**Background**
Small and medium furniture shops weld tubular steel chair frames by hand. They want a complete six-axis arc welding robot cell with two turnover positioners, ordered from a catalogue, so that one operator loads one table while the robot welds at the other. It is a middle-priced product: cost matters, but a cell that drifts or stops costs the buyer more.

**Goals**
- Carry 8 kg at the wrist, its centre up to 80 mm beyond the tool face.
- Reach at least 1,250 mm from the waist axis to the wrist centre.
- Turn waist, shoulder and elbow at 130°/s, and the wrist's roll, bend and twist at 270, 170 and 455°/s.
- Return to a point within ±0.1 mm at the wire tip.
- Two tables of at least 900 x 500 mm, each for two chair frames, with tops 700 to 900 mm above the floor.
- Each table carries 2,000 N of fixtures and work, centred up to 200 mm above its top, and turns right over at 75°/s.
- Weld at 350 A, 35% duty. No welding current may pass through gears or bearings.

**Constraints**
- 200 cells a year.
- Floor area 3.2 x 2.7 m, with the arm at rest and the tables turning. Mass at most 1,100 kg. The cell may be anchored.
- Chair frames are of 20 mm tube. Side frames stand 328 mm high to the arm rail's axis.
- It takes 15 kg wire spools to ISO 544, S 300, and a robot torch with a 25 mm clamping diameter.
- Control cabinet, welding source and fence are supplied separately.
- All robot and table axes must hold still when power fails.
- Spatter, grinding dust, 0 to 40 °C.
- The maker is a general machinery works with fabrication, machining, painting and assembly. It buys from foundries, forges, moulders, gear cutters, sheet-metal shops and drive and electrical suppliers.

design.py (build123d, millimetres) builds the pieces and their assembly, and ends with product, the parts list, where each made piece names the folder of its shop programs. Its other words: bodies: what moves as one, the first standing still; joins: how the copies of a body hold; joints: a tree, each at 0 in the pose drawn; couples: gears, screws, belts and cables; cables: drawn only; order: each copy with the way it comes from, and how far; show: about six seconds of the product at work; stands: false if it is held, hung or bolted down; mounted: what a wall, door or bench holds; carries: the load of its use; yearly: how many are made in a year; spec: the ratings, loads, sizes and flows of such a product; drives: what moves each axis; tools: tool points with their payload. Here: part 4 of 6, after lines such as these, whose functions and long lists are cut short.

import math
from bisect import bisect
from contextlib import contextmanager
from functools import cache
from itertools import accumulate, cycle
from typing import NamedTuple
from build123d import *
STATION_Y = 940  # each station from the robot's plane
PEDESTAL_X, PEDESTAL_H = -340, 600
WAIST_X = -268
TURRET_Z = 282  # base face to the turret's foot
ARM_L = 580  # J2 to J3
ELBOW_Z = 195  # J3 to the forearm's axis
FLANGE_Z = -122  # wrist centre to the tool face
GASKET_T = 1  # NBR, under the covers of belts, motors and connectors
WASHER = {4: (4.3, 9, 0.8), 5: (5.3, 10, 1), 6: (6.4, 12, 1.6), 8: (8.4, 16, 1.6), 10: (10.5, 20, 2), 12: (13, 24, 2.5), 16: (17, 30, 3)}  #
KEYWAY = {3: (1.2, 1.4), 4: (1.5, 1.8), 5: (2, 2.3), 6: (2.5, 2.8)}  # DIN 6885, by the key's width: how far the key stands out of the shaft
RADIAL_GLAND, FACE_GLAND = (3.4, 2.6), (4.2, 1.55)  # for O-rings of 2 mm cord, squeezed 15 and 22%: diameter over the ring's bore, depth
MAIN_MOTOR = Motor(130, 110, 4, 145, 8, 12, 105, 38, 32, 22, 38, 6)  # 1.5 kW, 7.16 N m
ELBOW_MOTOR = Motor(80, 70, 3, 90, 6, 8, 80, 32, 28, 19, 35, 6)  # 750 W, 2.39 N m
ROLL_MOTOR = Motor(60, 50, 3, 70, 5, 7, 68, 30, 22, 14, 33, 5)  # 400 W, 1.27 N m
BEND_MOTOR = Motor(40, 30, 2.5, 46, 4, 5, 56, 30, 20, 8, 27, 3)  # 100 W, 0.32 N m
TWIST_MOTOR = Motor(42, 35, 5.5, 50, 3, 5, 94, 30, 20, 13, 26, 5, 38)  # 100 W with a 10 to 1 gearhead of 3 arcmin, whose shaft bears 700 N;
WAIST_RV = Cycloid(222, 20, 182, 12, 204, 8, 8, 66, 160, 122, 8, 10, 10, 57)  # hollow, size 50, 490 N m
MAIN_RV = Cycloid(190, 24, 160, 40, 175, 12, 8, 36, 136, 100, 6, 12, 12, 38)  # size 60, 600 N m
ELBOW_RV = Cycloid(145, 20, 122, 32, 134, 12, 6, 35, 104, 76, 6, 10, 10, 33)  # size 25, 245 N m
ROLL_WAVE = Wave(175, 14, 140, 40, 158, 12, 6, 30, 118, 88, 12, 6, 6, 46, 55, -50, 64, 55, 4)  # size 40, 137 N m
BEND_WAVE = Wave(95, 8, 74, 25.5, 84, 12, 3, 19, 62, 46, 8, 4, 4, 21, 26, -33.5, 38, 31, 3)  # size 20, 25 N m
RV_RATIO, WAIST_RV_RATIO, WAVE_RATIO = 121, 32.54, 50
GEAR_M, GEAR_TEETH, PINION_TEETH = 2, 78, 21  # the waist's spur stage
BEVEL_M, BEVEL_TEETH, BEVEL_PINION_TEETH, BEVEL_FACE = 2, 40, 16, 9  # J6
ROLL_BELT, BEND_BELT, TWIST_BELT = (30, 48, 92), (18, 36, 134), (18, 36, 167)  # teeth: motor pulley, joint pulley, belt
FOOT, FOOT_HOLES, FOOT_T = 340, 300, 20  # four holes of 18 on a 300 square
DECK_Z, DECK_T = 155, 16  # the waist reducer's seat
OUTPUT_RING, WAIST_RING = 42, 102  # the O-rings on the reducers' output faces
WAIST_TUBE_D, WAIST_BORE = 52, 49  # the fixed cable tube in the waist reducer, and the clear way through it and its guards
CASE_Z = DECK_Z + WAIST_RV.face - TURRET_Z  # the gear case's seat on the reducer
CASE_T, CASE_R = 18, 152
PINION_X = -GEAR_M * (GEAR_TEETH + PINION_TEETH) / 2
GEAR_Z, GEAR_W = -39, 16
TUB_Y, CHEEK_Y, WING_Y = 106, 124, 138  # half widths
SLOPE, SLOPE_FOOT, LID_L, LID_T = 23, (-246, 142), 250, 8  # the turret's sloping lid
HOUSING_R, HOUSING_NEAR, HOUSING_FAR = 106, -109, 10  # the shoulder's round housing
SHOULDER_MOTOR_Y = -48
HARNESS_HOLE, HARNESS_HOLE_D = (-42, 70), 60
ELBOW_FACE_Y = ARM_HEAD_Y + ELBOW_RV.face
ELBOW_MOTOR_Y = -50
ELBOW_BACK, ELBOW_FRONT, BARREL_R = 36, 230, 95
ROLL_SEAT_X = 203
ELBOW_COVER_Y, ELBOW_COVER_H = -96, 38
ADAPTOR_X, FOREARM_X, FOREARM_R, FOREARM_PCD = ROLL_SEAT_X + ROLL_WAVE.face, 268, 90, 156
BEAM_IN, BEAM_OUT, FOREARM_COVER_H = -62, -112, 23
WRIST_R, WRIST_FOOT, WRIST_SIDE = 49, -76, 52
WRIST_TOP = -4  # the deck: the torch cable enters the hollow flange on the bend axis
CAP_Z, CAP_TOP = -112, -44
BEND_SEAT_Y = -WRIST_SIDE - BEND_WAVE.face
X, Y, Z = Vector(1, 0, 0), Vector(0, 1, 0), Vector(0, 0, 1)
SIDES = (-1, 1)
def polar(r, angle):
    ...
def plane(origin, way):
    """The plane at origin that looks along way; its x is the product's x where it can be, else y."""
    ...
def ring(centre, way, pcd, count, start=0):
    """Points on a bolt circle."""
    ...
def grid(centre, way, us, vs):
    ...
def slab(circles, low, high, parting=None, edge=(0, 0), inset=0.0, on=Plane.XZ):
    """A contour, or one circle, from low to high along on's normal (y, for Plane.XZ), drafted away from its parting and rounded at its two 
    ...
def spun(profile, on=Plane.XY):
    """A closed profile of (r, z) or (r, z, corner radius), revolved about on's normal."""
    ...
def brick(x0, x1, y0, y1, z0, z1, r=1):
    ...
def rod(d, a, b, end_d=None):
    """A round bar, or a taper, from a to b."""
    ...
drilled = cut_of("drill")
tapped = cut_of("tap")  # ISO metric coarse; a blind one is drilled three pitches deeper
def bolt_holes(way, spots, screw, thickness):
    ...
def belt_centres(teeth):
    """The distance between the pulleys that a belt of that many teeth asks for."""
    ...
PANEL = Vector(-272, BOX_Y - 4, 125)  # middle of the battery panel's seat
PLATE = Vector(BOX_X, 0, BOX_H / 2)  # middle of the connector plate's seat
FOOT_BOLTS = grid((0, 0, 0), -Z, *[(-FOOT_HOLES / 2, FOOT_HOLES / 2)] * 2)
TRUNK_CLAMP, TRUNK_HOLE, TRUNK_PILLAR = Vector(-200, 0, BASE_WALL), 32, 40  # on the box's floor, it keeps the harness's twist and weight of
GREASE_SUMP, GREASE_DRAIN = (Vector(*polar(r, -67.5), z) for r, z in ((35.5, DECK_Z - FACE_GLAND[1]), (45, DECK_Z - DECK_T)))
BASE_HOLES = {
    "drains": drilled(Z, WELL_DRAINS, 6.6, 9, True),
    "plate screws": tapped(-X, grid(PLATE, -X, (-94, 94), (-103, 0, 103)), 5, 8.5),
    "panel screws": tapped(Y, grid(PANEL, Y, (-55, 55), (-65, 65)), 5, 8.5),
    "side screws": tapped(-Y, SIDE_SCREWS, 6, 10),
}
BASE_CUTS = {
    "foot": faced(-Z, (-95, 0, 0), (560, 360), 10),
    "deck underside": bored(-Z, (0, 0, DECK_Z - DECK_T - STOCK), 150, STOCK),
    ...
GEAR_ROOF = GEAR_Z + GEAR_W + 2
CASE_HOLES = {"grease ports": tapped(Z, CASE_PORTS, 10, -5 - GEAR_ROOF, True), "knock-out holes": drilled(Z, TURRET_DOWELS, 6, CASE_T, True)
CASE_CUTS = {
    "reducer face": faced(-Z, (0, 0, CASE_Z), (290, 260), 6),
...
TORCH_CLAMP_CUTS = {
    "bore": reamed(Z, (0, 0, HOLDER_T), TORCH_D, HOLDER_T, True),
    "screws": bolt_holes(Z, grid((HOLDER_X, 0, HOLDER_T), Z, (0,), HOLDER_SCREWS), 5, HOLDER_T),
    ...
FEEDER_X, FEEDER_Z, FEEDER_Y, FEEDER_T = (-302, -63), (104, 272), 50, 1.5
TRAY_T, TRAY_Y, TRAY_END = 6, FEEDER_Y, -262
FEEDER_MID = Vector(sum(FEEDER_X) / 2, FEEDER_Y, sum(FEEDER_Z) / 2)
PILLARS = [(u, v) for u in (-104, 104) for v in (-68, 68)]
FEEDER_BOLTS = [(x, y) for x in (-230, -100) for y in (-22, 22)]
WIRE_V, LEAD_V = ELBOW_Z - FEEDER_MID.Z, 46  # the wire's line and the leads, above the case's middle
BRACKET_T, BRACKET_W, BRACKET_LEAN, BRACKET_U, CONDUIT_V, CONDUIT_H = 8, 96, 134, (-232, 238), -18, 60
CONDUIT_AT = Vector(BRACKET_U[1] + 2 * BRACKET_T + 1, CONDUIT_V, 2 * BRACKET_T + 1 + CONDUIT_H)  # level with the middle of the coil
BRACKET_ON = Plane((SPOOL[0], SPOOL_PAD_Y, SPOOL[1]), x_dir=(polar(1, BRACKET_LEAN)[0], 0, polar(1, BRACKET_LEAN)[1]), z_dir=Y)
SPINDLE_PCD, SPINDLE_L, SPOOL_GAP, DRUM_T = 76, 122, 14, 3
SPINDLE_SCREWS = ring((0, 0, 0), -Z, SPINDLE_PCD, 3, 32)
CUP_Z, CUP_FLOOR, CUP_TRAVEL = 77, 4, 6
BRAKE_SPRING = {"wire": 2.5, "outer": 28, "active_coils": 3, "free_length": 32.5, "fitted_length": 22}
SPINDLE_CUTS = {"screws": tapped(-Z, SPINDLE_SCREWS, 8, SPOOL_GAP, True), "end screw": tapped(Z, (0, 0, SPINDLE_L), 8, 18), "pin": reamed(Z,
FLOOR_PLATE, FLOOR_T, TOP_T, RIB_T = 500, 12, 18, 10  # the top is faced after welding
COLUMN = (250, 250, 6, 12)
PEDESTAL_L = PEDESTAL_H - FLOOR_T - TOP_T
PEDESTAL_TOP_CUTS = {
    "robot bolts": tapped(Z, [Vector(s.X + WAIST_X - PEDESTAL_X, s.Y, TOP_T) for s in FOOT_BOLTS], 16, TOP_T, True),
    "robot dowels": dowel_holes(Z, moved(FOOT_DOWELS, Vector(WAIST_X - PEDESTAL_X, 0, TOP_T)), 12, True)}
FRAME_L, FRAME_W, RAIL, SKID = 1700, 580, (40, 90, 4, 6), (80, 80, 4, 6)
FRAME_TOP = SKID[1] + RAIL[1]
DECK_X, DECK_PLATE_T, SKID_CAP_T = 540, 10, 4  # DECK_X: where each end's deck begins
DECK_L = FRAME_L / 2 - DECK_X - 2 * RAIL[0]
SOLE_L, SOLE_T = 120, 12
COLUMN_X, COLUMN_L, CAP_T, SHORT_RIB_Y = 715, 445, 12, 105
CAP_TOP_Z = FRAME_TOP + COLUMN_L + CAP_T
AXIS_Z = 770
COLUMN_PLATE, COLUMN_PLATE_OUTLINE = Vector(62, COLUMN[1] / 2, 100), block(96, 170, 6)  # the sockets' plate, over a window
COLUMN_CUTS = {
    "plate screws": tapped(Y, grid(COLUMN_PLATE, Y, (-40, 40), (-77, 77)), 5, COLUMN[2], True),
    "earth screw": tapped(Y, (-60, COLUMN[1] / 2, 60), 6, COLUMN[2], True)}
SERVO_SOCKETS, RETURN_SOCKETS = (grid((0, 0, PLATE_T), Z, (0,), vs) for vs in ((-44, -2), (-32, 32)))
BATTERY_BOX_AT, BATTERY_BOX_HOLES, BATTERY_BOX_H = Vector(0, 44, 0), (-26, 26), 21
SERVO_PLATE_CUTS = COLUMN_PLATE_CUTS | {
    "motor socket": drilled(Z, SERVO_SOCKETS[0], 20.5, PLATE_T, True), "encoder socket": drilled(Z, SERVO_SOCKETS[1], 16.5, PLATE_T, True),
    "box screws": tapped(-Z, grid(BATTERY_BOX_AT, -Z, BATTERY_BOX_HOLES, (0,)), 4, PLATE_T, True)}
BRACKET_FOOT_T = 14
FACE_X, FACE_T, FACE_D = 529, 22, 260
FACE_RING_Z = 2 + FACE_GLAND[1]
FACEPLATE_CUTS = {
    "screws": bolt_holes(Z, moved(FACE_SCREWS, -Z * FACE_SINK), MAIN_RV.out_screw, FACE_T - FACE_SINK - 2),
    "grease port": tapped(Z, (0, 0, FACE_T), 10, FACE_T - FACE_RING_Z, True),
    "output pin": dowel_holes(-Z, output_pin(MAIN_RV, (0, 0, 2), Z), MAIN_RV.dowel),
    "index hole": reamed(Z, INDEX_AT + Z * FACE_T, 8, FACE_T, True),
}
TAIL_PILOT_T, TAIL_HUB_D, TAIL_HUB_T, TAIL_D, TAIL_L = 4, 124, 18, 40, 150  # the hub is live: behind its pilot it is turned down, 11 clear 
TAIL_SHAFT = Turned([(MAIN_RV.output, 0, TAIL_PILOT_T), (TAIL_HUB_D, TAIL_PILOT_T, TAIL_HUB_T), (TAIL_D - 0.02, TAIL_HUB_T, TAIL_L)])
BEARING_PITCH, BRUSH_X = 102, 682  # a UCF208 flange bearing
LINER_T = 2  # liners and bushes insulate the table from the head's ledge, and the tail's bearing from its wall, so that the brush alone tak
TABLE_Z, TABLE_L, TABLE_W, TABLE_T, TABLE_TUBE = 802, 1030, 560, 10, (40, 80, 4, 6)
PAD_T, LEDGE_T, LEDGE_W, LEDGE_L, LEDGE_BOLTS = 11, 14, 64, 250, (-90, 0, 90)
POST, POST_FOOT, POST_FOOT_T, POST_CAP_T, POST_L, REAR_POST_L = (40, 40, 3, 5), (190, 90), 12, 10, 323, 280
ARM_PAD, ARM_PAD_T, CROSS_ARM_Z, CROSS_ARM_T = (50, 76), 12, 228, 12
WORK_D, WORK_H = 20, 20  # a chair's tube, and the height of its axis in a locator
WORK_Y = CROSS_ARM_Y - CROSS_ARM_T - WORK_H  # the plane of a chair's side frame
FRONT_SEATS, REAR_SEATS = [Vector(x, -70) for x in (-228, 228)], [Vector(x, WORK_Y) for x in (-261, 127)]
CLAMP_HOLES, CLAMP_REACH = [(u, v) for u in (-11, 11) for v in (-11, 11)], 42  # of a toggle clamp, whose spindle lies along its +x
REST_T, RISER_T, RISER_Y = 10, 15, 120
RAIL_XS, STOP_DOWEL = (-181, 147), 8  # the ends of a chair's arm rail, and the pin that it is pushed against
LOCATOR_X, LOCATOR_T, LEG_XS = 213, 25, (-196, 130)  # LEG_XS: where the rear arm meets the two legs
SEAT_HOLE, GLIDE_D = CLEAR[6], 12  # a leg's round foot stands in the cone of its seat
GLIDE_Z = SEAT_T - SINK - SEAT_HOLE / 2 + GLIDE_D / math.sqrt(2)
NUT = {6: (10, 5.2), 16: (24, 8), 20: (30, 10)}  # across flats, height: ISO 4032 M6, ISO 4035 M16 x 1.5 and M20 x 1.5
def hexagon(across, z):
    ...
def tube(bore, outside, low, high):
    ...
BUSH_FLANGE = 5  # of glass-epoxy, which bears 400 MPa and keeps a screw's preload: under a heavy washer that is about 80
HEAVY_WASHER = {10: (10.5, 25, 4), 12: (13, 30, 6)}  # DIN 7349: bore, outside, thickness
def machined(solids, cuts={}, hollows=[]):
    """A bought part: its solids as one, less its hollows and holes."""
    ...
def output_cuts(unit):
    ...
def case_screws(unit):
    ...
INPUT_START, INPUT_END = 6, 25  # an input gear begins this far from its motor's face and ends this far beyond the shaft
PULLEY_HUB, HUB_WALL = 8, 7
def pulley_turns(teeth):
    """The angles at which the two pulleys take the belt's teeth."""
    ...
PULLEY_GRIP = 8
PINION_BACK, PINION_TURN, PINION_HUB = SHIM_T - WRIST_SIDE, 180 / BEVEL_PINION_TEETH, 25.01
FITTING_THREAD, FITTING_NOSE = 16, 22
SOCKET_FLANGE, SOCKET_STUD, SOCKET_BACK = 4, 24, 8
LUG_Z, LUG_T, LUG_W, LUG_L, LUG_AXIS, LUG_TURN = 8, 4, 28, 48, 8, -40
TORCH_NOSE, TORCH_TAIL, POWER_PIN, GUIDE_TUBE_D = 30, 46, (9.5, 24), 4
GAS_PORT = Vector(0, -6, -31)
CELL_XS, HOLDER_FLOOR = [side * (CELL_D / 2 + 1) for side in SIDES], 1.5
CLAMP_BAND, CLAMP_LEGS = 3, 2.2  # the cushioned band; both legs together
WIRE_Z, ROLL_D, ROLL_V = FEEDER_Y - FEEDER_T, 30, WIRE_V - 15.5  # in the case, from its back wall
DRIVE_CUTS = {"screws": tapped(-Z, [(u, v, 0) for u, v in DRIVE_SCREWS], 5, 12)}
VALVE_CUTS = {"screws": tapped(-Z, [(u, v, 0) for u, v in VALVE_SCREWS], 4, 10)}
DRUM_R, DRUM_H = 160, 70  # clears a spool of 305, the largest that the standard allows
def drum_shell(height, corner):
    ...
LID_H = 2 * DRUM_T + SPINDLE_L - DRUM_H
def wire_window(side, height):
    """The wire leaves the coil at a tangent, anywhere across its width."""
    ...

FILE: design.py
@cache
def make_spool_drum():
    return machined([drum_shell(DRUM_H, 30)], {"screws": bolt_holes(-Z, SPINDLE_SCREWS, 8, DRUM_T)}, [wire_window(-1, DRUM_H)])


@cache
def make_spool_lid():
    return machined([drum_shell(LID_H, 14)], {"screw": bolt_holes(-Z, (0, 0, 0), 8, DRUM_T)}, [wire_window(1, LID_H)])


TORCH_TOP, NECK_Z, NECK_BEND, NECK_L, NOZZLE_L = -140, -410, 22, 58, 68  # under the wrist centre
GAS_BORE = 5  # for wire and gas
NECK_WAY = -Z.rotate(Axis.Y, NECK_BEND)
NOZZLE_AT = Z * NECK_Z + NECK_WAY * NECK_L


def torch_part(steps):
    return turned(Turned(steps, [(GAS_BORE, steps[0][1], steps[-1][2])]))


def swivel_steps(gap):
    return [(14 + gap, -200, -186 - gap), (18 + gap, -186 - gap, -178 + gap), (14 + gap, -178 + gap, -156), (22, -156, TORCH_TOP)]


@cache
def make_torch_swivel():
    """The cable's end, on which the torch turns without end: it hands over current, gas and the sensor's contact"""
    return torch_part(swivel_steps(0))


@cache
def make_torch_body():
    """Its notched collar seats under the clamp."""
    collar = FLANGE_Z - RING_H - HOLDER_L - HOLDER_T
    body = turned(Turned([(38, -250, collar), (TORCH_D, collar, -205), (TORCH_D - 1, -205, -156)], [(GAS_BORE, -250, -200), *swivel_steps(0.04)[:3]]))
    return machined([body], hollows=[slab([(TORCH_PIN_X, 0, 2.01), (TORCH_PIN_X - 6, 0, 2.01)], -251, collar + 1, on=Plane.XY)])


@cache
def make_torch_coupling():
    return torch_part([(24, -312, -300), (34, -300, -268), (22, -268, -250)])


@cache
def make_collision_sensor():
    return torch_part([(26, -345, -338), (36, -338, -330), (30, -330, -322), (36, -322, -312)])


@cache
def make_neck_nut():
    with BuildPart() as nut:
        extrude(hexagon(28, -368), amount=23, dir=Z)
        add(tube(0, GAS_BORE, -368, -345), mode=Mode.SUBTRACT)
    return nut.part


@cache
def make_torch_neck():
    with BuildPart() as neck:
        with BuildLine() as path:
            FilletPolyline((0, 0, -368), (0, 0, NECK_Z), NOZZLE_AT, radius=120)
        with BuildSketch(Plane.XY.offset(-368)):
            Circle(7.5)
            Circle(GAS_BORE / 2, mode=Mode.SUBTRACT)
        sweep(path=path.line)
    return neck.part


@cache
def make_gas_nozzle():
    """With its contact tip, whose foot has four holes for the gas."""
    on, r = plane(NOZZLE_AT, NECK_WAY), GAS_BORE / 2
    body = spun([(r, 0), (9, 0), (9, NOZZLE_L - 20), (7, NOZZLE_L), (5.5, NOZZLE_L), (7.5, 10), (3.6, 10), (3.6, 24), (1.8, NOZZLE_L - 2), (0.6, NOZZLE_L - 2), (0.6, 22), (r, 20)], on)
    holes = [rod(3.4, *(on.from_local_coords((*polar(side * 4.5, angle), z)) for side in SIDES)) for angle, z in ((0, 13), (90, 17.5))]
    return machined([body], hollows=holes)


# ================================================================ the stations' bought parts
UCF_FLANGE, UCF_RING = 16, (51.8, 2, 51.2)  # UCF208: flange; the inner ring's diameter and ends
BRUSH_H = AXIS_Z - TAIL_SHAFT.outer[-1][0] / 2 - CAP_TOP_Z - BRACKET_FOOT_T
BRUSH_BLOCK, BRUSH_HOLDER = (32, 25), (36, 28)  # along the shaft and across it; the block to IEC 60136


@cache
def make_bearing_housing():
    holes = drilled(Z, grid((0, 0, UCF_FLANGE), Z, *[(-BEARING_PITCH / 2, BEARING_PITCH / 2)] * 2), 16, UCF_FLANGE, True)
    return machined([brick(-65, 65, -65, 65, 0, UCF_FLANGE, 14), rod(99, (0, 0, UCF_FLANGE), (0, 0, 36), 92)], {"bolts": holes}, [tube(0, UCF_RING[0] + 0.1, 0, 36), tube(0, 62.1, 14.95, 27.05)])


INSERT_CUTS = {f"set screw {k}": tapped(way, way * (UCF_RING[0] / 2) + Z * 43, 8, 6.4, True) for k, way in enumerate((Y, Y.rotate(Axis.Z, 120)))}


@cache
def make_bearing_insert():
    return machined([tube(TAIL_D, *UCF_RING), tube(TAIL_D, 62, 15, 27)], INSERT_CUTS)


@cache
def make_earth_brush():
    """Its block is bedded to the tail shaft."""
    holes = bolt_holes(Z, grid((0, 0, 6), Z, (0,), (-26, 26)), 6, 6)
    layers = [(block(BRUSH_HOLDER[0] + 2, 70, 3), 0, 6), (block(*BRUSH_HOLDER), 6, BRUSH_H - 10), (block(*BRUSH_BLOCK, 0.4), BRUSH_H - 10, BRUSH_H + 4)]
    bed = rod(TAIL_D, *((side * BRUSH_BLOCK[0], 0, BRUSH_H + TAIL_D / 2) for side in SIDES))
    return machined([slab(*layer, on=Plane.XY) for layer in layers], {"screws": holes}, [bed])


CLAMP_FOOT_T = 2.5
CLAMP_HANDLE = (-6, 0, 30), (-9, 0, 50), (-14.7, 0, 88)  # its pivot, and both ends of the grip


CLAMP_SWING = 85


@cache
def make_toggle_clamp():
    """The foot, with two cheeks and the rivet between them."""
    pivot = Vector(CLAMP_HANDLE[0])
    cheeks = [slab([(-15, 3, 1), (15, 3, 1), (6, 31, 6), (-9, 31, 6)], *sorted((4.1 * side, 6 * side))) for side in SIDES]
    solids = [brick(-17, 17, -17, 17, 0, CLAMP_FOOT_T, 3), *cheeks, rod(5, pivot - Y * 6.6, pivot + Y * 6.6), brick(5, 10, -5, 5, 21, 27)]
    return machined(solids, {"screws": bolt_holes(Z, [(*hole, CLAMP_FOOT_T) for hole in CLAMP_HOLES], 5, CLAMP_FOOT_T)})


@cache
def make_clamp_bar():
    """Shut on a tube of WORK_D."""
    # The handle's link locks it past centre, and the spindle is set by its nuts; handle, link and bar swing as one piece
    (pivot, grip, _), x = CLAMP_HANDLE, CLAMP_REACH
    spindle = spun([(0, WORK_D), (6, WORK_D), (6, WORK_D + 3), (3, WORK_D + 5), (3, 35), (6, 35), (6, 40), (3, 40), (3, 52), (0, 52)], Plane((x, 0, 0)))
    return machined([slab([(*pivot[::2], 7)], -4, 4), brick(-2, x + 9, -3.5, 3.5, 27, 35), spindle, rod(7, pivot, grip)], hollows=[slab([(*pivot[::2], 2.53)], -5, 5)])


@cache
def make_clamp_grip():
    _, start, end = CLAMP_HANDLE
    length = math.dist(start, end)
    return spun([(0, 0), (5.5, 0), (6.6, 0.45 * length, 30), (5.5, length, 4), (0, length)], Plane(start, z_dir=Vector(end) - Vector(start)))


CHAIR_RAIL_Z = POST_FOOT_T + REAR_POST_L + POST_CAP_T + REST_T + WORK_H


@cache
def make_chair_side():
    """The work: an arm rail on two legs that taper to their feet."""
    solids = [rod(WORK_D, *((x, WORK_Y, CHAIR_RAIL_Z) for x in RAIL_XS))]
    for foot, x in zip(REAR_SEATS, LEG_XS):
        low, knee = foot + Z * GLIDE_Z, Vector(x, WORK_Y, CROSS_ARM_Z)
        along = lambda z: low + (knee - low) * ((z - low.Z) / (knee.Z - low.Z))
        solids += [Solid.make_sphere(GLIDE_D / 2).moved(Pos(low)), rod(GLIDE_D - 0.5, low, along(170), WORK_D - 0.1), rod(WORK_D - 0.1, along(170), along(CHAIR_RAIL_Z))]
    return machined(solids)


# ================================================================ the shop order: where each copy goes, on which body, and from which side
PLACES, BODIES, JOINS, STEPS = {}, {"floor": []}, [], [[]]
ALONG_WITH, IN_PLACE, TRAVEL = "with the piece before", "laid round what is there", 300


def at(frame, origin, way, turn=0):
    return frame * plane(origin, way).location * Rot(0, 0, turn)


def top(place):
    return Plane(place).z_dir


def fit(piece, body, places, way=None, travel=TRAVEL, then=None):
    """Enters copies of a piece and gives their names. They come from way, or else each along its own z; then is a second move on the way out, or several."""
    names, steps = [], {}
    for place in places if isinstance(places, list) else [places]:
        PLACES.setdefault(piece, []).append(place)
        names.append(f"{piece}-{len(PLACES[piece])}")
        if way is ALONG_WITH:
            STEPS[-1][-1]["put"].append(names[-1])
        elif way is IN_PLACE:
            STEPS[-1].append({"put": names[-1:], "in_place": "tied" if piece.endswith(" tie") else "wound"})
        else:
            steps.setdefault(tuple(round(v, 4) for v in way or top(place)), []).append(names[-1])
    for side, put in steps.items():
        STEPS[-1].append({"put": put, "path": [[v * travel for v in side], *map(list, then if isinstance(then, list) else [then])]} if then else {"put": put, "from": list(side), "travel": travel})
    BODIES.setdefault(body, []).extend(names)
    return names


@contextmanager
def aside(name, way, travel=TRAVEL):
    """What is fitted inside is built on the bench, and goes in as one."""
    STEPS.append([])
    yield
    steps = STEPS.pop()
    STEPS[-1] += [{"group": name, "steps": steps}, {"put": ["@" + name], "from": [round(v, 4) for v in way], "travel": travel}]


def join(kind, these, those):
    """Joins each of these to the one, or to its own, of those."""
    JOINS.extend([a, b, kind] for a, b in zip(these, cycle(those)))
    return these


def screws(body, frame, spots, way, d, length, lift=0, kind="Screw", washer=False, then=None):
    """Screws whose heads bear lift above spots."""
    places = [at(frame, Vector(spot) + way * lift, way) for spot in spots]
    if washer:
        fit(f"Washer M{d}", body, places, travel=40, then=then)
        places = [place * Pos(0, 0, WASHER[d][2]) for place in places]
    return fit(f"{kind} M{d}x{length}", body, places, travel=length + 10, then=then)


def fasten(body, frame, cut, lift, length, **words):
    """Screws into a tapped feature, through lift of other metal."""
    return screws(body, frame, cut.spots, cut.way, cut.size, length, lift, **words)


def heavy_screws(body, frame, spots, way, d, length, bushed):
    """Screws on heavy washers, and in insulating bushes if bushed."""
    places = [at(frame, spot, way) for spot in spots]
    if bushed:
        fit(f"Insulating bush M{d}", body, places, travel=30)
    fit(f"Heavy washer M{d}", body, [place * Pos(0, 0, BUSH_FLANGE * bushed) for place in places], travel=30)
    screws(body, frame, spots, way, d, length + BUSH_FLANGE * bushed, BUSH_FLANGE * bushed + HEAVY_WASHER[d][2])


def plugs_in(body, frame, cut):
    return fasten(body, frame, cut, 0, cut.size, kind="Set screw")


def o_ring(body, place, bore, gland):
    """In a step under the face at place."""
    fit(f"O-ring {bore}", body, place * Pos(0, 0, -gland[1] / 2))


def o_ring_in(body, frame, cut, gland):
    o_ring(body, at(frame, cut.spots[0], cut.way), round(cut.size - gland[0]), gland)


def servo(size, body, rotor_body, place, way=None, turn=0):
    """Gives the stator's and the rotor's names."""
    stator = fit(f"{size} stator", body, place, way or -top(place))
    fit(f"{size} brake", body, place, ALONG_WITH)
    fit(f"{size} encoder", body, place, ALONG_WITH)
    MOTOR_PLACES[rotor_body] = body, place, MOTORS[size]
    DRIVEN_BY[rotor_body] = stator + fit(f"{size} rotor", rotor_body, place * Rot(0, 0, turn), ALONG_WITH)
    return DRIVEN_BY[rotor_body]


def motor_screws(body, place, motor, length):
    screws(body, place, ring((0, 0, -motor.flange), -Z, motor.pcd, 4, 45), -Z, motor.screw, length)


def bearing(size, outer_body, inner_body, place, housing, way=None, held="press"):
    """Fixes a bearing in its housing, and gives the inner ring's name."""
    join(held, fit(f"Outer ring {size}", outer_body, place, way), housing)
    return fit(f"Inner ring {size}", inner_body, place, ALONG_WITH)


def stops(body, frame, cut, housing, stop="Stop"):
    places = [at(frame, spot, cut.way) for spot in cut.spots]
    pins = join("press", fit(f"{stop} pin", body, places, travel=60), housing)
    join("press", fit(f"{stop} buffer", body, places, travel=40), pins)


def dowels(body, frame, cut, housing, length=None, sunk=None):
    """Pins pressed into a reamed feature: to its floor, or so far."""
    places = [at(frame, spot - cut.way * (sunk or cut.depth), cut.way) for spot in cut.spots]
    join("press", fit(f"Dowel {cut.size}x{length or 2 * cut.size}", body, places, travel=30), housing)


def diamond_pin(body, frame, cut, housing, centre=(0, 0, 0)):
    """Pressed into a feature's last hole, and relieved toward centre, where a pilot or a round dowel places the other piece."""
    toward = Vector(centre) - cut.spots[-1]
    floor = Plane(cut.spots[-1] - cut.way * cut.depth, x_dir=toward - cut.way * toward.dot(cut.way), z_dir=cut.way)
    join("press", fit(f"Diamond pin {cut.size}x{2 * cut.depth:g}", body, frame * floor.location, travel=30), housing)


def pin_pair(body, frame, cut, housing):
    """A round dowel and a diamond pin, so that the distance between the two holes may stray."""
    dowels(body, frame, cut._replace(spots=cut.spots[:1]), housing, round(2 * cut.depth))
    diamond_pin(body, frame, cut, housing, cut.spots[0])


def cycloid(size, joint, body, output_body, place, motor_z, sense=1):
    """A reducer on its seat at place, with its input gear; sense is -1 if the joint's axis points the other way. Gives its motor's place."""
    unit, rotor, motor_place = REDUCERS[size], f"{joint} rotor", place * Pos(0, 0, motor_z)
    fit(f"{size} reducer case", body, place)
    output, gear = fit(f"{size} reducer output", output_body, place, ALONG_WITH), fit(f"{size} input gear", rotor, motor_place, ALONG_WITH)
    screws(body, place, case_screws(unit), Z, unit.screw, 40 if size == "Main" else 35)
    diamond_pin(output_body, place, output_cuts(unit)["pin"], output)
    hinge(rotor, body, place)
    COUPLES.append({"follows": rotor, "drive": joint, "ratio": sense * RV_RATIO, "between": gear + output, "unit": True})
    return motor_place


def cycloid_motor(size, joint, body, place, plugs=0):
    motor, rotor = MOTORS[size], f"{joint} rotor"
    servo(size, body, rotor, place * Rot(0, 0, plugs), turn=-plugs)
    motor_screws(body, place, motor, 20)
    screws(rotor, place, [(0, 0, motor.shaft_l + INPUT_END)], Z, 6, 35)


def input_seal(unit, body, place, housing):
    join("press", fit(f"Shaft seal {unit.bore - 3}", body, place * Pos(0, 0, -unit.depth - 8)), housing)


def arm_drive(size, joint, body, frame, cuts, motor_z, housing, sense, plugs=0):
    """The shoulder's or the elbow's, in its casting."""
    place = at(frame, cuts["reducer seat"].spots[0], -Y)
    input_seal(REDUCERS[size], body, place, housing)
    o_ring_in(body, frame, cuts["reducer O-ring"], RADIAL_GLAND)
    cycloid_motor(size, joint, body, cycloid(size, joint, body, "lower arm", place, motor_z, sense), plugs)
    plugs_in(body, frame, cuts["grease vent"])


def hinge(moves, on, place, name=None, **words):
    JOINTS.append({"name": name or moves, "type": "hinge", "on": on, "moves": moves, "at": [round(v, 4) for v in place.position], "axis": [round(v, 4) for v in top(place)], **words})


def belt_frame(frame, motor_at, joint_at, way, offset):
    """On the belt's middle plane, offset in front of the motor's face: z along the motor's shaft, x toward the joint."""
    across = joint_at - motor_at
    return frame * Plane(motor_at + way * offset, x_dir=across - way * across.dot(way), z_dir=way).location


def belt_motor(size, joint, body, plate, plate_place, motor_place, belt, teeth, screw_length):
    """A motor on its sliding plate, with its pulley; gives the pulley's name."""
    rotor, motor = f"{joint} rotor", MOTORS[size]
    pulley_place = belt * Pos(0, 0, -PULLEY_W / 2) * Rot(0, 0, pulley_turns(teeth)[0])
    fit(plate, body, plate_place)
    servo(size, body, rotor, motor_place, turn=Plane(motor_place).x_dir.get_signed_angle(Plane(pulley_place).x_dir, top(motor_place)))
    motor_screws(body, motor_place, motor, screw_length)
    name = fit(MOTOR_PULLEYS[size], rotor, pulley_place)
    screws(rotor, pulley_place, [(motor.shaft / 2 + KEYWAY[motor.key][0] + 5, 0, -PULLEY_HUB / 2)], X, 4, 5, kind="Set screw")
    hinge(rotor, body, motor_place)
    return name


def joint_pulley(belt, teeth):
    """The far pulley's middle."""
    return belt * Pos(belt_centres(teeth), 0) * Rot(0, 0, pulley_turns(teeth)[1])


def wave_drive(size, joint, body, output_body, place, pulley_place):
    """A strain wave unit with its pulley; gives the pulley's name."""
    unit, shaft = REDUCERS[size], f"{joint} input"
    fit(f"{size} reducer case", body, place)
    output = fit(f"{size} reducer output", output_body, place, ALONG_WITH)
    generator = fit(f"{size} wave generator", shaft, pulley_place * Rot(180, 0, 0) * Pos(0, 0, -unit.end - PULLEY_PILOT), ALONG_WITH)
    name = fit(f"{size} pulley", shaft, pulley_place)
    screws(shaft, pulley_place, ring((0, 0, PULLEY_GRIP), Z, unit.end_pcd, 6), Z, unit.end_screw, 12)
    diamond_pin(output_body, place, output_cuts(unit)["pin"], output)
    hinge(shaft, body, place)
    COUPLES.append({"follows": shaft, "drive": joint, "ratio": -WAVE_RATIO, "between": generator + output, "unit": True})
    return name


def belt_on(piece, body, place):
    return fit(piece, body, place, IN_PLACE)[0]


def through_wall(piece, body, place, thickness, d=16):
    """A fitting in its hole, with its nut behind."""
    fit(piece, body, place, travel=120)
    fit(f"Nut M{d}", body, place * Pos(0, 0, -thickness) * Rot(180, 0, 0), travel=FITTING_THREAD)


def insulated(piece, body, place, thickness, tail=SOCKET_STUD):
    """A socket for welding current."""
    fit(f"{piece} bush", body, place, travel=60)
    fit(piece, body, place, ALONG_WITH)
    behind = place * Pos(0, 0, -thickness) * Rot(180, 0, 0)
    fit("Socket washer", body, behind, travel=tail)
    fit("Nut M16", body, behind * Pos(0, 0, SOCKET_BACK), travel=tail)


def sealed(piece, body, place):
    """Lays a gasket on its seat, and gives the cover's place."""
    fit(piece, body, place)
    return place * Pos(0, 0, GASKET_T)

MOTORS = {"Main": MAIN_MOTOR, "Elbow": ELBOW_MOTOR, "Roll": ROLL_MOTOR, "Bend": BEND_MOTOR, "Twist": TWIST_MOTOR}
MOTOR_PULLEYS = {"Roll": "Roll motor pulley", "Bend": "Wrist motor pulley", "Twist": "Gearhead pulley"}
REDUCERS = {"Waist": WAIST_RV, "Main": MAIN_RV, "Elbow": ELBOW_RV, "Roll": ROLL_WAVE, "Bend": BEND_WAVE}
JOINTS, COUPLES, DRIVEN_BY, MOTOR_PLACES = [], [], {}, {}
PEDESTAL, BASE = Pos(PEDESTAL_X, 0, 0), Pos(WAIST_X, 0, PEDESTAL_H)
J1 = BASE * Pos(0, 0, TURRET_Z)
J2 = J1 * Pos(SHOULDER)
J3 = J2 * Pos(0, 0, ARM_L)
J4 = J3 * Pos(ROLL_AXIS)
J5 = J4 * Pos(NOSE)
FEEDER, SPOOL_FRAME = at(J3, FEEDER_MID, -Y), J1 * BRACKET_ON.location
TORCH_SOCKET = at(J4, (FEEDER_X[1], 0, 0), X)
STATIONS = {"front": Pos(0, -STATION_Y), "rear": Pos(0, STATION_Y)}
STANDING = Rot(90, 0, 0)  # stands a plate on its x edge

# Waist, shoulder and elbow have buffers just beyond their ranges; the other axes are limited by the controller alone.
# So is the elbow on its way up: it stops at -130, before its harness leans on the arm, and its buffer there stands beyond -165.
hinge("turret", "floor", J1, "waist", range=[-170, 170])
hinge("lower arm", "turret", at(J2, (0, HOUSING_NEAR, 0), Y), "shoulder", range=[-85, 120])
hinge("elbow", "lower arm", at(J3, (0, ELBOW_FACE_Y, 0), Y), range=[-130, 85])
hinge("forearm", "elbow", at(J4, (ROLL_SEAT_X, 0, 0), X), "roll", range=[-180, 180])
hinge("wrist", "forearm", at(J5, (0, BEND_SEAT_Y, 0), Y), "bend", range=[-225, 45])
hinge("flange", "wrist", J5 * Pos(0, 0, WRIST_FOOT), "twist", range=[-360, 360])


def build_pedestal():
    plate = fit("Floor plate", "floor", PEDESTAL)
    column = join("weld", fit("Pedestal column", "floor", PEDESTAL * Pos(0, 0, FLOOR_T + PEDESTAL_L / 2)), plate)
    ribs = fit("Pedestal rib", "floor", [PEDESTAL * Rot(0, 0, 90 * k) * Pos(COLUMN[0] / 2, RIB_T / 2, FLOOR_T) * STANDING for k in range(4)], Z, 700)
    cap = fit("Pedestal top", "floor", PEDESTAL * Pos(0, 0, PEDESTAL_H - TOP_T))
    for other in (plate, column, cap):
        join("weld", ribs, other)
    join("weld", cap, column)
    pin_pair("floor", PLACES["Pedestal top"][0], PEDESTAL_TOP_CUTS["robot dowels"], cap)


def build_turret():
    """Gear case, waist drive and turret, ready to be lowered into the base."""
    case, gear_place, reducer = fit("Gear case", "turret", J1), J1 * Pos(0, 0, GEAR_Z), at(J1, (0, 0, CASE_Z), -Z)
    o_ring_in("turret", J1, CASE_CUTS["reducer O-ring"], RADIAL_GLAND)
    with aside("waist reducer", -Z):
        fit("Waist reducer case", "turret", reducer)
        output, shaft = fit("Waist reducer output", "floor", reducer, ALONG_WITH), fit("Centre shaft", "waist input", reducer, ALONG_WITH)
        gear = fit("Waist gear", "waist input", gear_place)
        screws("waist input", gear_place, WAIST_GEAR_CUTS["screws"].spots, Z, 5, 25, kind="Sunk screw")
        join("press", gear, bearing("60x78", "turret", "waist input", J1 * Pos(0, 0, GEAR_ROOF), case, held="glue"))
    screws("turret", reducer, case_screws(WAIST_RV), Z, WAIST_RV.screw, 35)
    diamond_pin("floor", reducer, output_cuts(WAIST_RV)["pin"], output)
    stops("turret", J1, CASE_CUTS["stop seat"], case)
    join("press", fit(f"Shaft seal {WAIST_TUBE_D}", "turret", J1 * Rot(180, 0, 0), Z), case)
    plugs_in("turret", J1, CASE_HOLES["grease ports"])
    motor, pinion_place = at(J1, (PINION_X, 0, 0), -Z), J1 * Pos(PINION_X, 0, GEAR_Z - 1) * Rot(0, 0, 180)
    o_ring_in("turret", J1, CASE_CUTS["motor O-ring"], RADIAL_GLAND)
    with aside("waist motor", Z):
        servo("Main", "turret", "waist rotor", motor * Rot(0, 0, 90), turn=90)  # its plugs look to the side, clear of the twisting trunk
        pinion = fit("Waist pinion", "waist rotor", pinion_place, -Z)
        fasten("waist rotor", pinion_place, PINION_CUTS["set screw"], -1, 6, kind="Set screw")
    motor_screws("turret", motor, MAIN_MOTOR, 20)
    hinge("waist input", "turret", J1 * Pos(0, 0, GEAR_ROOF))
    hinge("waist rotor", "turret", J1 * Pos(PINION_X, 0))
    COUPLES.append({"follows": "waist input", "drive": "waist", "ratio": -WAIST_RV_RATIO, "between": shaft + output, "unit": True})
    COUPLES.append({"follows": "waist rotor", "drive": "waist input", "ratio": -GEAR_TEETH / PINION_TEETH, "between": pinion + gear})
    pin_pair("turret", J1, CASE_CUTS["dowels"], case)
    turret = fit("Turret", "turret", J1, Z, 400)
    fasten("turret", J1, TURRET_CUTS["foot bolts"], CASE_T, 30)
    arm_drive("Main", "shoulder", "turret", J1, TURRET_CUTS, HOUSING_NEAR - SHOULDER_MOTOR_Y, turret, -1, -90)
    stops("turret", J1, TURRET_CUTS["stop seats"], turret, "Long stop")
    fasten("turret", J1, TURRET_CUTS["cheek screw"], 0, 8)
    fit("Shoulder dome", "turret", sealed("Dome gasket", "turret", at(J2, (0, HOUSING_FAR, 0), Y)))
    fasten("turret", J1, TURRET_CUTS["dome screws"], GASKET_T + DOME_FLANGE_T, 16)
    fit("Wing socket", "turret", at(J1, WING_SOCKET, -Y))
    fasten("turret", J1, TURRET_CUTS["socket screws"], 4, 10)


def build_base():
    stops("floor", BASE, BASE_CUTS["stop seat"], fit("Base", "floor", BASE))
    o_ring_in("floor", BASE, BASE_CUTS["output O-ring"], FACE_GLAND)
    with aside("turret", Z):
        build_turret()
    screws("floor", BASE, BASE_CUTS["reducer screws"].spots, -Z, WAIST_RV.out_screw, 35, DECK_T)
    o_ring_in("floor", BASE, BASE_CUTS["tube O-ring"], RADIAL_GLAND)
    fit("Waist tube", "floor", BASE * Pos(0, 0, DECK_Z - DECK_T), -Z)
    fasten("floor", BASE, BASE_CUTS["tube screws"], 5, 12)
    fit("Drain fitting", "floor", at(BASE, GREASE_DRAIN, -Z))
    guards = fit("Tube guard", "floor", at(BASE, (0, 0, DECK_Z - DECK_T + WAIST_TUBE.outer[0][1]), -Z))
    to_hole = [(0, -70, 0), (HARNESS_HOLE[0], -15, 40), (0, -150, 0)]  # the upper one comes in by the harness's hole
    join("snap", guards + fit("Tube guard", "floor", BASE * Pos(0, 0, DECK_Z - DECK_T + WAIST_TUBE_L), travel=20, then=to_hole), ["Waist tube-1"])
    join("press", fit("Turret bush", "turret", at(J1, (HARNESS_HOLE[0], 10 - CHEEK_Y, HARNESS_HOLE[1]), -Y), travel=40), ["Turret-1"])
    clamp = BASE * Pos(TRUNK_CLAMP + Z * TRUNK_PILLAR) * Rot(0, 0, -90)
    fit("Clamp pillar", "floor", clamp * Pos(TRUNK_HOLE, 0, -TRUNK_PILLAR), travel=40, then=-X * TRAVEL)
    fit("Trunk clamp", "floor", clamp, -X)
    screws("floor", clamp, [(TRUNK_HOLE, 0, CLAMP_LEGS)], Z, 6, 10, then=-X * TRAVEL)
    fit("Trunk clamp", "turret", J1 * TURRET_CLIP.location, travel=20, then=[(-30, -26, 0), Z * TRAVEL])  # by the lid's window; both are closed with the waist at its zero
    fasten("turret", J1, TURRET_HOLES["trunk clamp"], CLAMP_LEGS, 16, washer=True)
    fit("Turret lid", "turret", sealed("Lid gasket", "turret", at(J1, LID, LID_WAY)))
    fasten("turret", J1, TURRET_HOLES["lid screws"], GASKET_T + LID_T, 16, kind="Button screw")
    fasten("floor", BASE, BASE_HOLES["side screws"], 0, 8)
    plate = sealed("Plate gasket", "floor", at(BASE, PLATE, -X))
    with aside("connector plate", -X):
        fit("Connector plate", "floor", plate)
        for piece, spot in zip(CONNECTOR_PITCHES, CONNECTORS_AT):
            fit(piece, "floor", plate * Pos(spot))
        fasten("floor", plate, CONNECTOR_PLATE_CUTS["connector screws"], 4, 8)
        insulated("Weld socket", "floor", plate * Pos(WELD_SOCKET_AT), PLATE_T)
        through_wall("Gas socket", "floor", plate * Pos(GAS_SOCKET_AT), PLATE_T)
        through_wall("Drain socket", "floor", plate * Pos(DRAIN_AT), PLATE_T)
        stud = plate * Pos(EARTH_AT)
        fit("Ring terminal", "floor", stud * Pos(0, 0, -PLATE_T) * Rot(180, 0, 0), travel=40)
        screws("floor", stud, [(0, 0, 0)], -Z, 6, 20, PLATE_T + 1)
        for k in range(2):  # the cell's earth lead goes between the two
            fit("Nut M6", "floor", stud * Pos(0, 0, k * NUT[6][1]), travel=20)
    fasten("floor", BASE, BASE_HOLES["plate screws"], GASKET_T + PLATE_T, 12)
    panel = sealed("Panel gasket", "floor", at(BASE, PANEL, Y))
    with aside("battery panel", Y):
        fit("Battery panel", "floor", panel)
        posts = PANEL_CUTS["board posts"]
        fit("Board post", "floor", [at(panel, spot, -Z) for spot in posts.spots])
        fit("Backup board", "floor", at(panel, (0, BOARD_AT, -BOARD_LIFT), -Z))
        fasten("floor", panel, posts, BOARD_LIFT + BOARD_T, 6)
        holder = at(panel, (0, CELL_AT, 0), -Z)
        fit("Cell holder", "floor", holder)
        fit("Cell", "floor", [at(holder, (x, -CELL_L / 2, HOLDER_FLOOR + CELL_D / 2), Y) for x in CELL_XS], -Y)
        fit("Battery strap", "floor", holder * Pos(0, 0, HOLDER_FLOOR + CELL_D))
        fasten("floor", panel, PANEL_CUTS["strap screws"], HOLDER_FLOOR + CELL_D + STRAP_T, 25)
    fasten("floor", BASE, BASE_HOLES["panel screws"], GASKET_T + PLATE_T, 12)


def build_elbow():
    elbow = fit("Elbow", "elbow", J3)
    arm_drive("Elbow", "elbow", "elbow", J3, ELBOW_CUTS, ELBOW_FACE_Y - ELBOW_MOTOR_Y, elbow, 1)
    join("press", fit("Elbow bush", "elbow", at(J3, ELBOW_GLAND - Y * 9, Y), travel=30), elbow)
    join("press", fit("Torch cable bush", "elbow", at(J4, (ELBOW_BACK + 13, 0, 0), -X), travel=30), elbow)
    join("press", fit("Vent plug", "elbow", at(J3, ELBOW_VENT - Y * 6, Y), travel=30), elbow)
    face, reducer = ROLL_MOTOR_AT - X * MOTOR_PLATE_T, at(J4, (ROLL_SEAT_X, 0, 0), X)
    belt = belt_frame(J3, face, ROLL_AXIS, X, ROLL_SEAT_X + ROLL_WAVE.end + PULLEY_PILOT - PULLEY_W / 2 - face.X)
    with aside("roll reducer", X):
        large = wave_drive("Roll", "roll", "elbow", "forearm", reducer, joint_pulley(belt, ROLL_BELT) * Pos(0, 0, PULLEY_W / 2) * Rot(180, 0, 0))
    screws("elbow", reducer, case_screws(ROLL_WAVE), Z, ROLL_WAVE.screw, 25)
    # The belt goes round the roll tube, and lies in its pod before the motor's pulley is slid into it; the leads are drawn out of the tube to change it
    hung = belt_on("Roll belt", "elbow", belt)
    with aside("roll motor", -X):
        small = belt_motor("Roll", "roll", "elbow", "Roll motor plate", at(J3, ROLL_MOTOR_AT, -X), at(J3, face, X, -90), belt, ROLL_BELT, 12)
    COUPLES.append({"follows": "roll rotor", "drive": "roll input", "between": small + large, "belt": hung})
    fasten("elbow", J3, ELBOW_CUTS["plate screws"], MOTOR_PLATE_T, 16, washer=True)
    fit("Belt cover", "elbow", sealed("Belt gasket", "elbow", at(J3, POD_MID, Y)))
    fasten("elbow", J3, ELBOW_CUTS["pod screws"], GASKET_T + BELT_COVER_T, 10)
    adaptor_place = at(J4, (ADAPTOR_X, 0, 0), X)
    with aside("forearm adaptor", X):
        adaptor = fit("Forearm adaptor", "forearm", adaptor_place)
        join("press", fit("Roll tube", "forearm", adaptor_place * Pos(0, 0, ADAPTOR_L + 4 - ROLL_TUBE_L), -X), adaptor)
    screws("forearm", adaptor_place, ADAPTOR_CUTS["screws"].spots, Z, ROLL_WAVE.out_screw, 30)
    fit("Cover bush", "elbow", at(J3, COVER_BUSH_AT, X), -Y)
    fit("Elbow cover", "elbow", J3, -Y)  # on liquid gasket, which is not drawn
    fasten("elbow", J3, ELBOW_CUTS["cover screws"], ELBOW_COVER_H - ELBOW_COVER_SINK, 40)


def build_hand():
    """The cap with the tool flange in its bearings, and the bevel gear."""
    cap = fit("Wrist cap", "wrist", J5)
    join("press", fit("Shaft seal 60", "wrist", J5 * Pos(0, 0, CAP_Z), -Z), cap)
    inner = bearing("50x65", "wrist", "flange", J5 * Pos(0, 0, BEARING_ZS[0]), cap, held="glue")
    for piece, body in (("Outer spacer", "wrist"), ("Inner spacer", "flange")):
        fit(piece, body, J5 * Pos(0, 0, BEARING_ZS[0] + BEARING_W))
    inner += bearing("50x65", "wrist", "flange", J5 * Pos(0, 0, BEARING_ZS[1]), cap, held="glue")
    fit("Bearing retainer", "wrist", J5 * Pos(0, 0, CAP_TOP))
    fasten("wrist", J5, WRIST_CAP_CUTS["retainer screws"], RETAINER_NIP + RETAINER_T, 8)
    flange = fit("Tool flange", "flange", J5, -Z)
    join("press", inner, flange)
    fit("Gear shim", "flange", J5 * Pos(0, 0, CAP_TOP))
    fit("Parallel key", "flange", at(J5, TOOL_CUTS["keyseat"].spots[0] - X * KEYSEAT, X, 90), travel=5, then=Z * 60)
    gear = join("press", fit("Bevel gear", "flange", J5), flange)
    fit("Ring nut", "flange", J5 * Pos(0, 0, GEAR_TOP))
    fit("Zero block", "wrist", at(J5, ZERO_BLOCK, X))
    fasten("wrist", J5, WRIST_CAP_CUTS["block screws"], ZERO_BLOCK_T, 12, kind="Button screw")
    return gear


def build_forearm():
    diamond_pin("forearm", PLACES["Forearm adaptor"][0], ADAPTOR_CUTS["forearm dowel"], ["Forearm adaptor-1"])
    forearm = fit("Forearm", "forearm", J4, X)
    for inside in (True, False):
        screws("forearm", J4, [spot for spot in FOREARM_BOLTS if (spot.Z > 1) == inside], X, 8, 30, FOREARM_FLANGE_T, then=-(Y if inside else Z) * 200)
    for cut in FOREARM_HOLES.values():
        plugs_in("forearm", J4, cut)
    join("press", fit("Forearm bush", "forearm", J4 * LEAD_HOLE.location * Pos(0, 0, -11), travel=50, then=-Y * 200), forearm)
    reducer, pulley_y = at(J5, (0, BEND_SEAT_Y, 0), Y), BEND_SEAT_Y + BEND_WAVE.end + PULLEY_PILOT
    bend_belt = belt_frame(J4, BEND_MOTOR_AT, NOSE, -Y, BEND_MOTOR_AT.Y - pulley_y + PULLEY_W / 2)
    twist_belt = belt_frame(J4, TWIST_MOTOR_AT, NOSE, -Y, TWIST_MOTOR_AT.Y - CROSS_END_Y - PULLEY_W / 2)
    bend_place, twist_place = (joint_pulley(*stage) * Pos(0, 0, -PULLEY_W / 2) for stage in ((bend_belt, BEND_BELT), (twist_belt, TWIST_BELT)))
    with aside("bend reducer", Y):
        bend_pulley = wave_drive("Bend", "bend", "forearm", "wrist", reducer, bend_place)
        inner = bearing("6801", "bend input", "cross shaft", bend_place * Pos(0, 0, PULLEY_W - 5), bend_pulley)
    screws("forearm", reducer, case_screws(BEND_WAVE), Z, BEND_WAVE.screw, 16)
    shaft_place, pinion_back = twist_place * Pos(0, 0, PULLEY_W - CROSS_L), (0, PINION_BACK, 0)
    keys = [at(shaft_place, spot - X * KEYSEAT, X, 90) for spot in CROSS_CUTS["keyseats"].spots]
    with aside("wrist", Y):
        wrist = fit("Wrist body", "wrist", J5)
        with aside("cross shaft", -Y):
            shaft = fit("Cross shaft", "cross shaft", shaft_place)
            fit("Parallel key", "cross shaft", keys[0], travel=10)
            pinion = join("press", fit("Bevel pinion", "cross shaft", at(J5, (0, 0, 0), Y, PINION_TURN)), shaft)
            # A shim on either side shuts the outer ring in between shoulder and reducer; the two keep their sum when the mesh is set
            fit("Pinion shim", "wrist", at(J5, (0, PINION_SEAT_Y, 0), -Y), travel=CROSS_L)
            join("press", bearing("6805", "wrist", "cross shaft", at(J5, pinion_back, Y), wrist, -Y), pinion)  # sealed on both sides, it keeps the wrist's grease off the belts
        fit("Pinion shim", "wrist", at(J5, pinion_back, -Y), travel=CROSS_L)
    join("press", inner, shaft)
    screws("wrist", J5, HUMP_SCREWS, Y, BEND_WAVE.out_screw, 35, WRIST_SIDE + HUMP_Y)
    screws("wrist", J5, SUMP_SCREWS, Y, BEND_WAVE.out_screw, 16, WRIST_SIDE + SCREW_FACE_Y, then=Y * 100)
    fit("Parallel key", "cross shaft", keys[1], travel=10)
    twist_pulley = join("press", fit("Twist pulley", "cross shaft", twist_place), shaft)
    screws("cross shaft", keys[1], [(CROSS_L - PULLEY_W / 2 - CROSS_CUTS["keyseats"].spots[1].Z, 0, 0)], Z, 4, 10, CROSS_KEY[0] + 10, "Set screw")
    o_ring_in("wrist", J5, WRIST_CUTS["cap O-ring"], RADIAL_GLAND)
    with aside("hand", -Z):
        gear = build_hand()
    fasten("wrist", J5, WRIST_CUTS["cap screws"], CAP_GRIP, 20)
    join("press", fit("Shaft seal 45", "wrist", at(J5, (0, 0, WRIST_TOP), -Z), Z), wrist)
    fit("Cable guide", "wrist", J5 * Pos(0, 0, WRIST_TOP), Y)
    fasten("wrist", J5, WRIST_CUTS["guide screws"], GUIDE_T - GUIDE_SINK, 8, kind="Button screw")
    plugs_in("wrist", J5, WRIST_CUTS["key ports"])
    hinge("cross shaft", "wrist", at(J5, (0, 5 - WRIST_SIDE, 0), Y))
    COUPLES.append({"follows": "cross shaft", "drive": "twist", "ratio": -BEVEL_TEETH / BEVEL_PINION_TEETH, "between": pinion + gear})
    for size, spot, turn, belt, teeth, shaft, large in (("Bend", BEND_MOTOR_AT, 180, bend_belt, BEND_BELT, "bend input", bend_pulley), ("Twist", TWIST_MOTOR_AT, 0, twist_belt, TWIST_BELT, "cross shaft", twist_pulley)):
        with aside(f"{size.lower()} motor", -Y):
            small = belt_motor(size, size.lower(), "forearm", "Gearhead plate" if MOTORS[size].gearhead else "Wrist motor plate", at(J4, spot, -Y), at(J4, spot, -Y, turn), belt, teeth, 10)
        COUPLES.append({"follows": f"{size.lower()} rotor", "drive": shaft, "between": small + large, "belt": belt_on(f"{size} belt", "forearm", belt)})
    fasten("forearm", J4, FOREARM_CUTS["plate screws"], MOTOR_PLATE_T, 16, washer=True)
    fit("Forearm gasket", "forearm", at(J4, (0, BEAM_OUT, 0), -Y))
    fit("Forearm cover", "forearm", J4 * Pos(0, -GASKET_T, 0), -Y)
    fasten("forearm", J4, FOREARM_CUTS["cover screws"], GASKET_T + COVER_FLANGE_T, 12, kind="Button screw")


def build_arm():
    with aside("base", Z):
        build_base()
    for side in SIDES:
        screws("floor", BASE, [spot for spot in FOOT_BOLTS if spot.Y * side > 0], Z, 16, 40, FOOT_T, washer=True, then=Y * (200 * side))
    with aside("lower arm", -Y):
        arm = fit("Lower arm", "lower arm", J2)
        for name in ("stop seat", "elbow stop seats"):
            stops("lower arm", J2, ARM_HOLES[name], arm, "Long stop")
        for name in ("foot O-ring", "head O-ring"):
            o_ring_in("lower arm", J2, ARM_CUTS[name], FACE_GLAND)
    screws("lower arm", J2, ARM_HOLES["foot screws"].spots, -Y, MAIN_RV.out_screw, 30, washer=True)
    with aside("elbow", Y):
        build_elbow()
    screws("lower arm", J2, ARM_HOLES["head screws"].spots, -Y, ELBOW_RV.out_screw, 25, washer=True)
    for piece, port in zip(("Foot disc", "Head disc"), ARM_PORTS):
        fit(piece, "lower arm", at(J2, port, -Y))
    fasten("lower arm", J2, ARM_PORT_HOLES["grease ports"], DISC_T, 16, kind="Button screw")
    fit("Cable clamp", "lower arm", [J2 * clip.location * Pos(0, 0, DISC_T) for clip in CLIPS], travel=80)
    fasten("lower arm", J2, ARM_HOLES["clamp screws"], DISC_T + CLAMP_LEGS, 16, washer=True)
    build_forearm()

def build_welder():
    tool = J5 * Pos(0, 0, FLANGE_Z)
    diamond_pin("flange", J5, TOOL_CUTS["dowel"], ["Tool flange-1"])
    pin_pair("flange", tool, TORCH_RING_CUTS["strut dowels"], fit("Torch ring", "flange", tool, -Z))
    screws("flange", tool, TORCH_RING_CUTS["screws"].spots, -Z, 4, 20)
    strut_place, clamp_place = tool * Pos(HOLDER_X, 0, -RING_H - HOLDER_L), tool * Pos(0, 0, -RING_H - HOLDER_L - HOLDER_T)
    pin_pair("flange", strut_place, TORCH_STRUT_CUTS["clamp dowels"], fit("Torch strut", "flange", strut_place, -Z))
    clamp = fit("Torch clamp", "flange", clamp_place, -Z)
    dowels("flange", clamp_place, TORCH_CLAMP_CUTS["torch pin"], clamp)
    fasten("flange", tool, TORCH_RING_CUTS["holder screws"], HOLDER_L + HOLDER_T, 100)
    join("clamp", fit("Torch body", "flange", J5, -Z), clamp)
    for piece in ("Torch coupling", "Collision sensor", "Neck nut", "Torch neck", "Gas nozzle"):
        fit(piece, "flange", J5, ALONG_WITH)
    fit("Torch swivel", "swivel", J5, ALONG_WITH)
    hinge("swivel", "flange", J5 * Pos(0, 0, -182), holds_by="load")  # the cable holds it still while the flange turns
    screws("flange", clamp_place, TORCH_CLAMP_CUTS["pinch hole"].spots, -Y, 5, 25)

    fit("Feeder tray", "elbow", J3 * Pos(0, 0, FEEDER_Z[0] - TRAY_T), -X)
    fasten("elbow", J3, ELBOW_HOLES["tray screws"], TRAY_T, 20, washer=True)
    inside = FEEDER * Pos(0, 0, FEEDER_T)
    with aside("feeder", Z):
        fit("Feeder case", "elbow", FEEDER)
        fit("Feeder pillar", "elbow", [inside * Pos(*spot) for spot in PILLARS])
        screws("elbow", FEEDER, PILLARS, -Z, 4, 8, kind="Button screw")
        insulated("Torch socket", "elbow", TORCH_SOCKET, FEEDER_T, TORCH_TAIL)
        fit("Gas fitting", "elbow", at(TORCH_SOCKET, GAS_PORT, -Y), travel=20)
        fit("Cable lug", "elbow", TORCH_SOCKET * Pos(0, 0, LUG_Z) * Rot(0, 0, LUG_TURN), travel=40)
        fit("Nut M16", "elbow", TORCH_SOCKET * Pos(0, 0, LUG_Z + LUG_T), travel=40)
        through_wall("Signal socket", "elbow", at(J3, (FEEDER_X[1], 0, FEEDER_MID.Z + LEAD_V), X), FEEDER_T)
        through_wall("Conduit end", "elbow", at(J3, (FEEDER_X[0], 0, ELBOW_Z), -X), FEEDER_T)
        fit("Large grommet", "elbow", at(J3, (FEEDER_X[0] + FEEDER_T, 0, FEEDER_MID.Z + LEAD_V), -X), travel=30)
        DRIVEN_BY["feed"] = fit("Wire drive", "elbow", inside, -X, 10, -Y * TRAVEL) + fit("Feed roll", "feed roll", inside, ALONG_WITH)
        fasten("elbow", inside, DRIVE_CUTS["screws"], FEEDER_T, 10, kind="Button screw")
        fit("Gas valve", "elbow", inside)
        fasten("elbow", inside, VALVE_CUTS["screws"], FEEDER_T, 8, kind="Button screw")
    hinge("feed roll", "elbow", inside * Pos(0, ROLL_V, 24), "feed")
    bolts = [(x, y, FEEDER_Z[0]) for x, y in FEEDER_BOLTS]
    screws("elbow", J3, bolts, -Z, 6, 16, TRAY_T, washer=True)
    fit("Nut M6", "elbow", [J3 * Pos(spot) * Pos(0, 0, FEEDER_T) for spot in bolts], travel=9)
    fit("Torch plug", "elbow", TORCH_SOCKET, travel=35, then=Z * TRAVEL)
    fit("Feeder door", "elbow", FEEDER * Pos(0, 0, 2 * FEEDER_Y - FEEDER_T))
    screws("elbow", FEEDER, PILLARS, Z, 4, 8, 2 * FEEDER_Y, "Button screw")

    drum = SPOOL_FRAME * Pos(0, 0, BRACKET_T)
    spindle = drum * Pos(0, 0, DRUM_T)
    fit("Spool bracket", "turret", SPOOL_FRAME)
    fasten("turret", J1, TURRET_CUTS["spool bolts"], BRACKET_T, 20)
    through_wall("Conduit end", "turret", at(SPOOL_FRAME, CONDUIT_AT, X), BRACKET_T)
    fit("Spool drum", "turret", drum)
    dowels("turret", spindle, SPINDLE_CUTS["pin"], fit("Spool spindle", "turret", spindle), 20)
    fasten("turret", spindle, SPINDLE_CUTS["screws"], BRACKET_T + DRUM_T, 25, washer=True)
    brake = fit("Spool", "spool", spindle * Pos(0, 0, SPOOL_GAP)) + fit("Brake cup", "turret", spindle * Pos(0, 0, CUP_Z))
    for piece, z in zip(("Brake spring", "Washer M16", "Nut M16"), accumulate((CUP_Z + CUP_FLOOR, BRAKE_SPRING["fitted_length"], WASHER[16][2]))):
        fit(piece, "turret", spindle * Pos(0, 0, z))
    fit("Spool lid", "turret", spindle * Pos(0, 0, SPINDLE_L + DRUM_T) * Rot(180, 0, 0), Y)
    fasten("turret", spindle, SPINDLE_CUTS["end screw"], DRUM_T, 20, washer=True)
    hinge("spool", "turret", spindle * Pos(0, 0, SPINDLE_L / 2), holds_by=brake[::-1])


def rectangle_of(body, frame, long_piece, short_piece, length, width, tube_w, strip_at=None):
    """Four mitred tubes, welded; gives the long ones and the short ones."""
    longs = fit(long_piece, body, [frame * Plane((0, side * (width - tube_w) / 2, 0), x_dir=Y * side, z_dir=X * side).location for side in SIDES], Z)
    if strip_at:
        join("weld", fit("Tapping strip", body, [place * Pos(0, strip_at) for place in PLACES[long_piece][-2:]], travel=length), longs)
    shorts = fit(short_piece, body, [frame * Plane((side * (length - tube_w) / 2, 0, 0), x_dir=X * side, z_dir=Y * -side).location for side in SIDES], Z)
    for rail in longs:
        join("weld", shorts, [rail])
    return longs, shorts


def socket_plate(place, side):
    """The head column's (-1), for the motor, or the tail column's (1), for the welding return."""
    fit("Servo plate" if side < 0 else "Return plate", "floor", place)
    if side < 0:
        for piece, spot, d in zip(("Servo socket", "Signal socket"), SERVO_SOCKETS, (20, 16)):
            through_wall(piece, "floor", place * Pos(spot), PLATE_T, d)
        fit("Battery box", "floor", at(place, BATTERY_BOX_AT, -Z))
        fasten("floor", place, SERVO_PLATE_CUTS["box screws"], 3, 8)
    else:
        for spot in RETURN_SOCKETS:
            insulated("Weld socket", "floor", place * Pos(spot), PLATE_T)


def build_frame(station):
    skid_xs = [k * (FRAME_L - SKID[0]) / 2 for k in (-1, 0, 1)]
    rails, ends = rectangle_of("floor", station * Pos(0, 0, FRAME_TOP - RAIL[1] / 2), "Frame rail", "Frame end", FRAME_L, FRAME_W, RAIL[0])
    crosses = fit("Cross tube", "floor", [at(station, (side * (DECK_X + RAIL[0] / 2), 0, FRAME_TOP - RAIL[1] / 2), Y) for side in SIDES], Z)
    decks = fit("Deck plate", "floor", [station * Pos(side * (DECK_X + RAIL[0] + DECK_L / 2), 0, FRAME_TOP - DECK_PLATE_T) for side in SIDES])
    skids = fit("Skid", "floor", [at(station, (x, 0, SKID[1] / 2), Y) for x in skid_xs], -Z)
    for rail in rails:
        join("weld", crosses + decks + skids, [rail])
    for others in (crosses, ends):
        join("weld", decks, others)
    for side in SIDES:
        caps = join("weld", fit("Skid cap", "floor", [at(station, (x, side * (FRAME_W / 2 - SKID_CAP_T), SKID[1] / 2), Y * side) for x in skid_xs]), skids)
        feet = [station * Pos(x, side * FRAME_W / 2) * Rot(0, 0, 90 - 90 * side) for x in skid_xs[::2]]
        soles = join("weld", fit("Foot sole", "floor", [foot * Pos(0, SOLE_L / 2) for foot in feet], Y * side), caps[::2])
        for x in (-SKID[0] / 2, SKID[0] / 2 - RIB_T):
            gussets = fit("Foot gusset", "floor", [foot * Pos(x, 0, SOLE_T) * Rot(0, 0, 90) * STANDING for foot in feet], Y * side)
            join("weld", join("weld", gussets, soles), caps[::2])
    for side, deck, cross, cap in zip(SIDES, decks, crosses, ("Head cap", "Tail cap")):
        foot = station * Pos(side * COLUMN_X, 0, FRAME_TOP)
        column = join("weld", fit("Column", "floor", foot * Pos(0, 0, COLUMN_L / 2)), [deck])
        rib = lambda turn, offset: foot * Rot(0, 0, turn) * Pos(COLUMN[0] / 2, offset + RIB_T / 2) * STANDING
        join("weld", join("weld", fit("Long rib", "floor", [rib(90 * k, 0) for k in SIDES], Z, 500), column), [deck])
        join("weld", join("weld", fit("Short rib", "floor", [rib(90 + 90 * side, SHORT_RIB_Y * k) for k in SIDES], Z, 500), column), [cross])
        join("weld", fit(cap, "floor", station * Pos(0, 0, CAP_TOP_Z - CAP_T)), column)
        middle = foot * Pos(0, 0, COLUMN_L / 2)
        with aside(f"socket plate {len(PLACES['Column'])}", Y):
            socket_plate(at(middle, COLUMN_PLATE, Y), side)
        fasten("floor", middle, COLUMN_CUTS["plate screws"], PLATE_T, 10)
        fasten("floor", middle, COLUMN_CUTS["earth screw"], 0, 8, washer=True)


def faceplate(table, station, side, screw_length):
    """With its ledge, on the head's (-1) or the tail's (1) hub."""
    place = at(station, (side * (FACE_X + FACE_T), 0, AXIS_Z), X * -side, 90 + 90 * side)
    if side < 0:
        fit(f"O-ring {OUTPUT_RING}", table, place * Pos(0, 0, FACE_RING_Z - FACE_GLAND[1] / 2))
    plate = fit("Faceplate", table, place)
    ledge = station * Rot(0, 0, 90 - 90 * side) * Pos(FACE_X - LEDGE_W / 2, 0, TABLE_Z - TABLE_T - TABLE_TUBE[1] - PAD_T - LINER_T - LEDGE_T)
    join("weld", fit("Ledge", table, ledge, X * -side), plate)
    screws(table, place, FACEPLATE_CUTS["screws"].spots, Z, MAIN_RV.out_screw, screw_length)
    plugs_in(table, place, FACEPLATE_CUTS["grease port"])
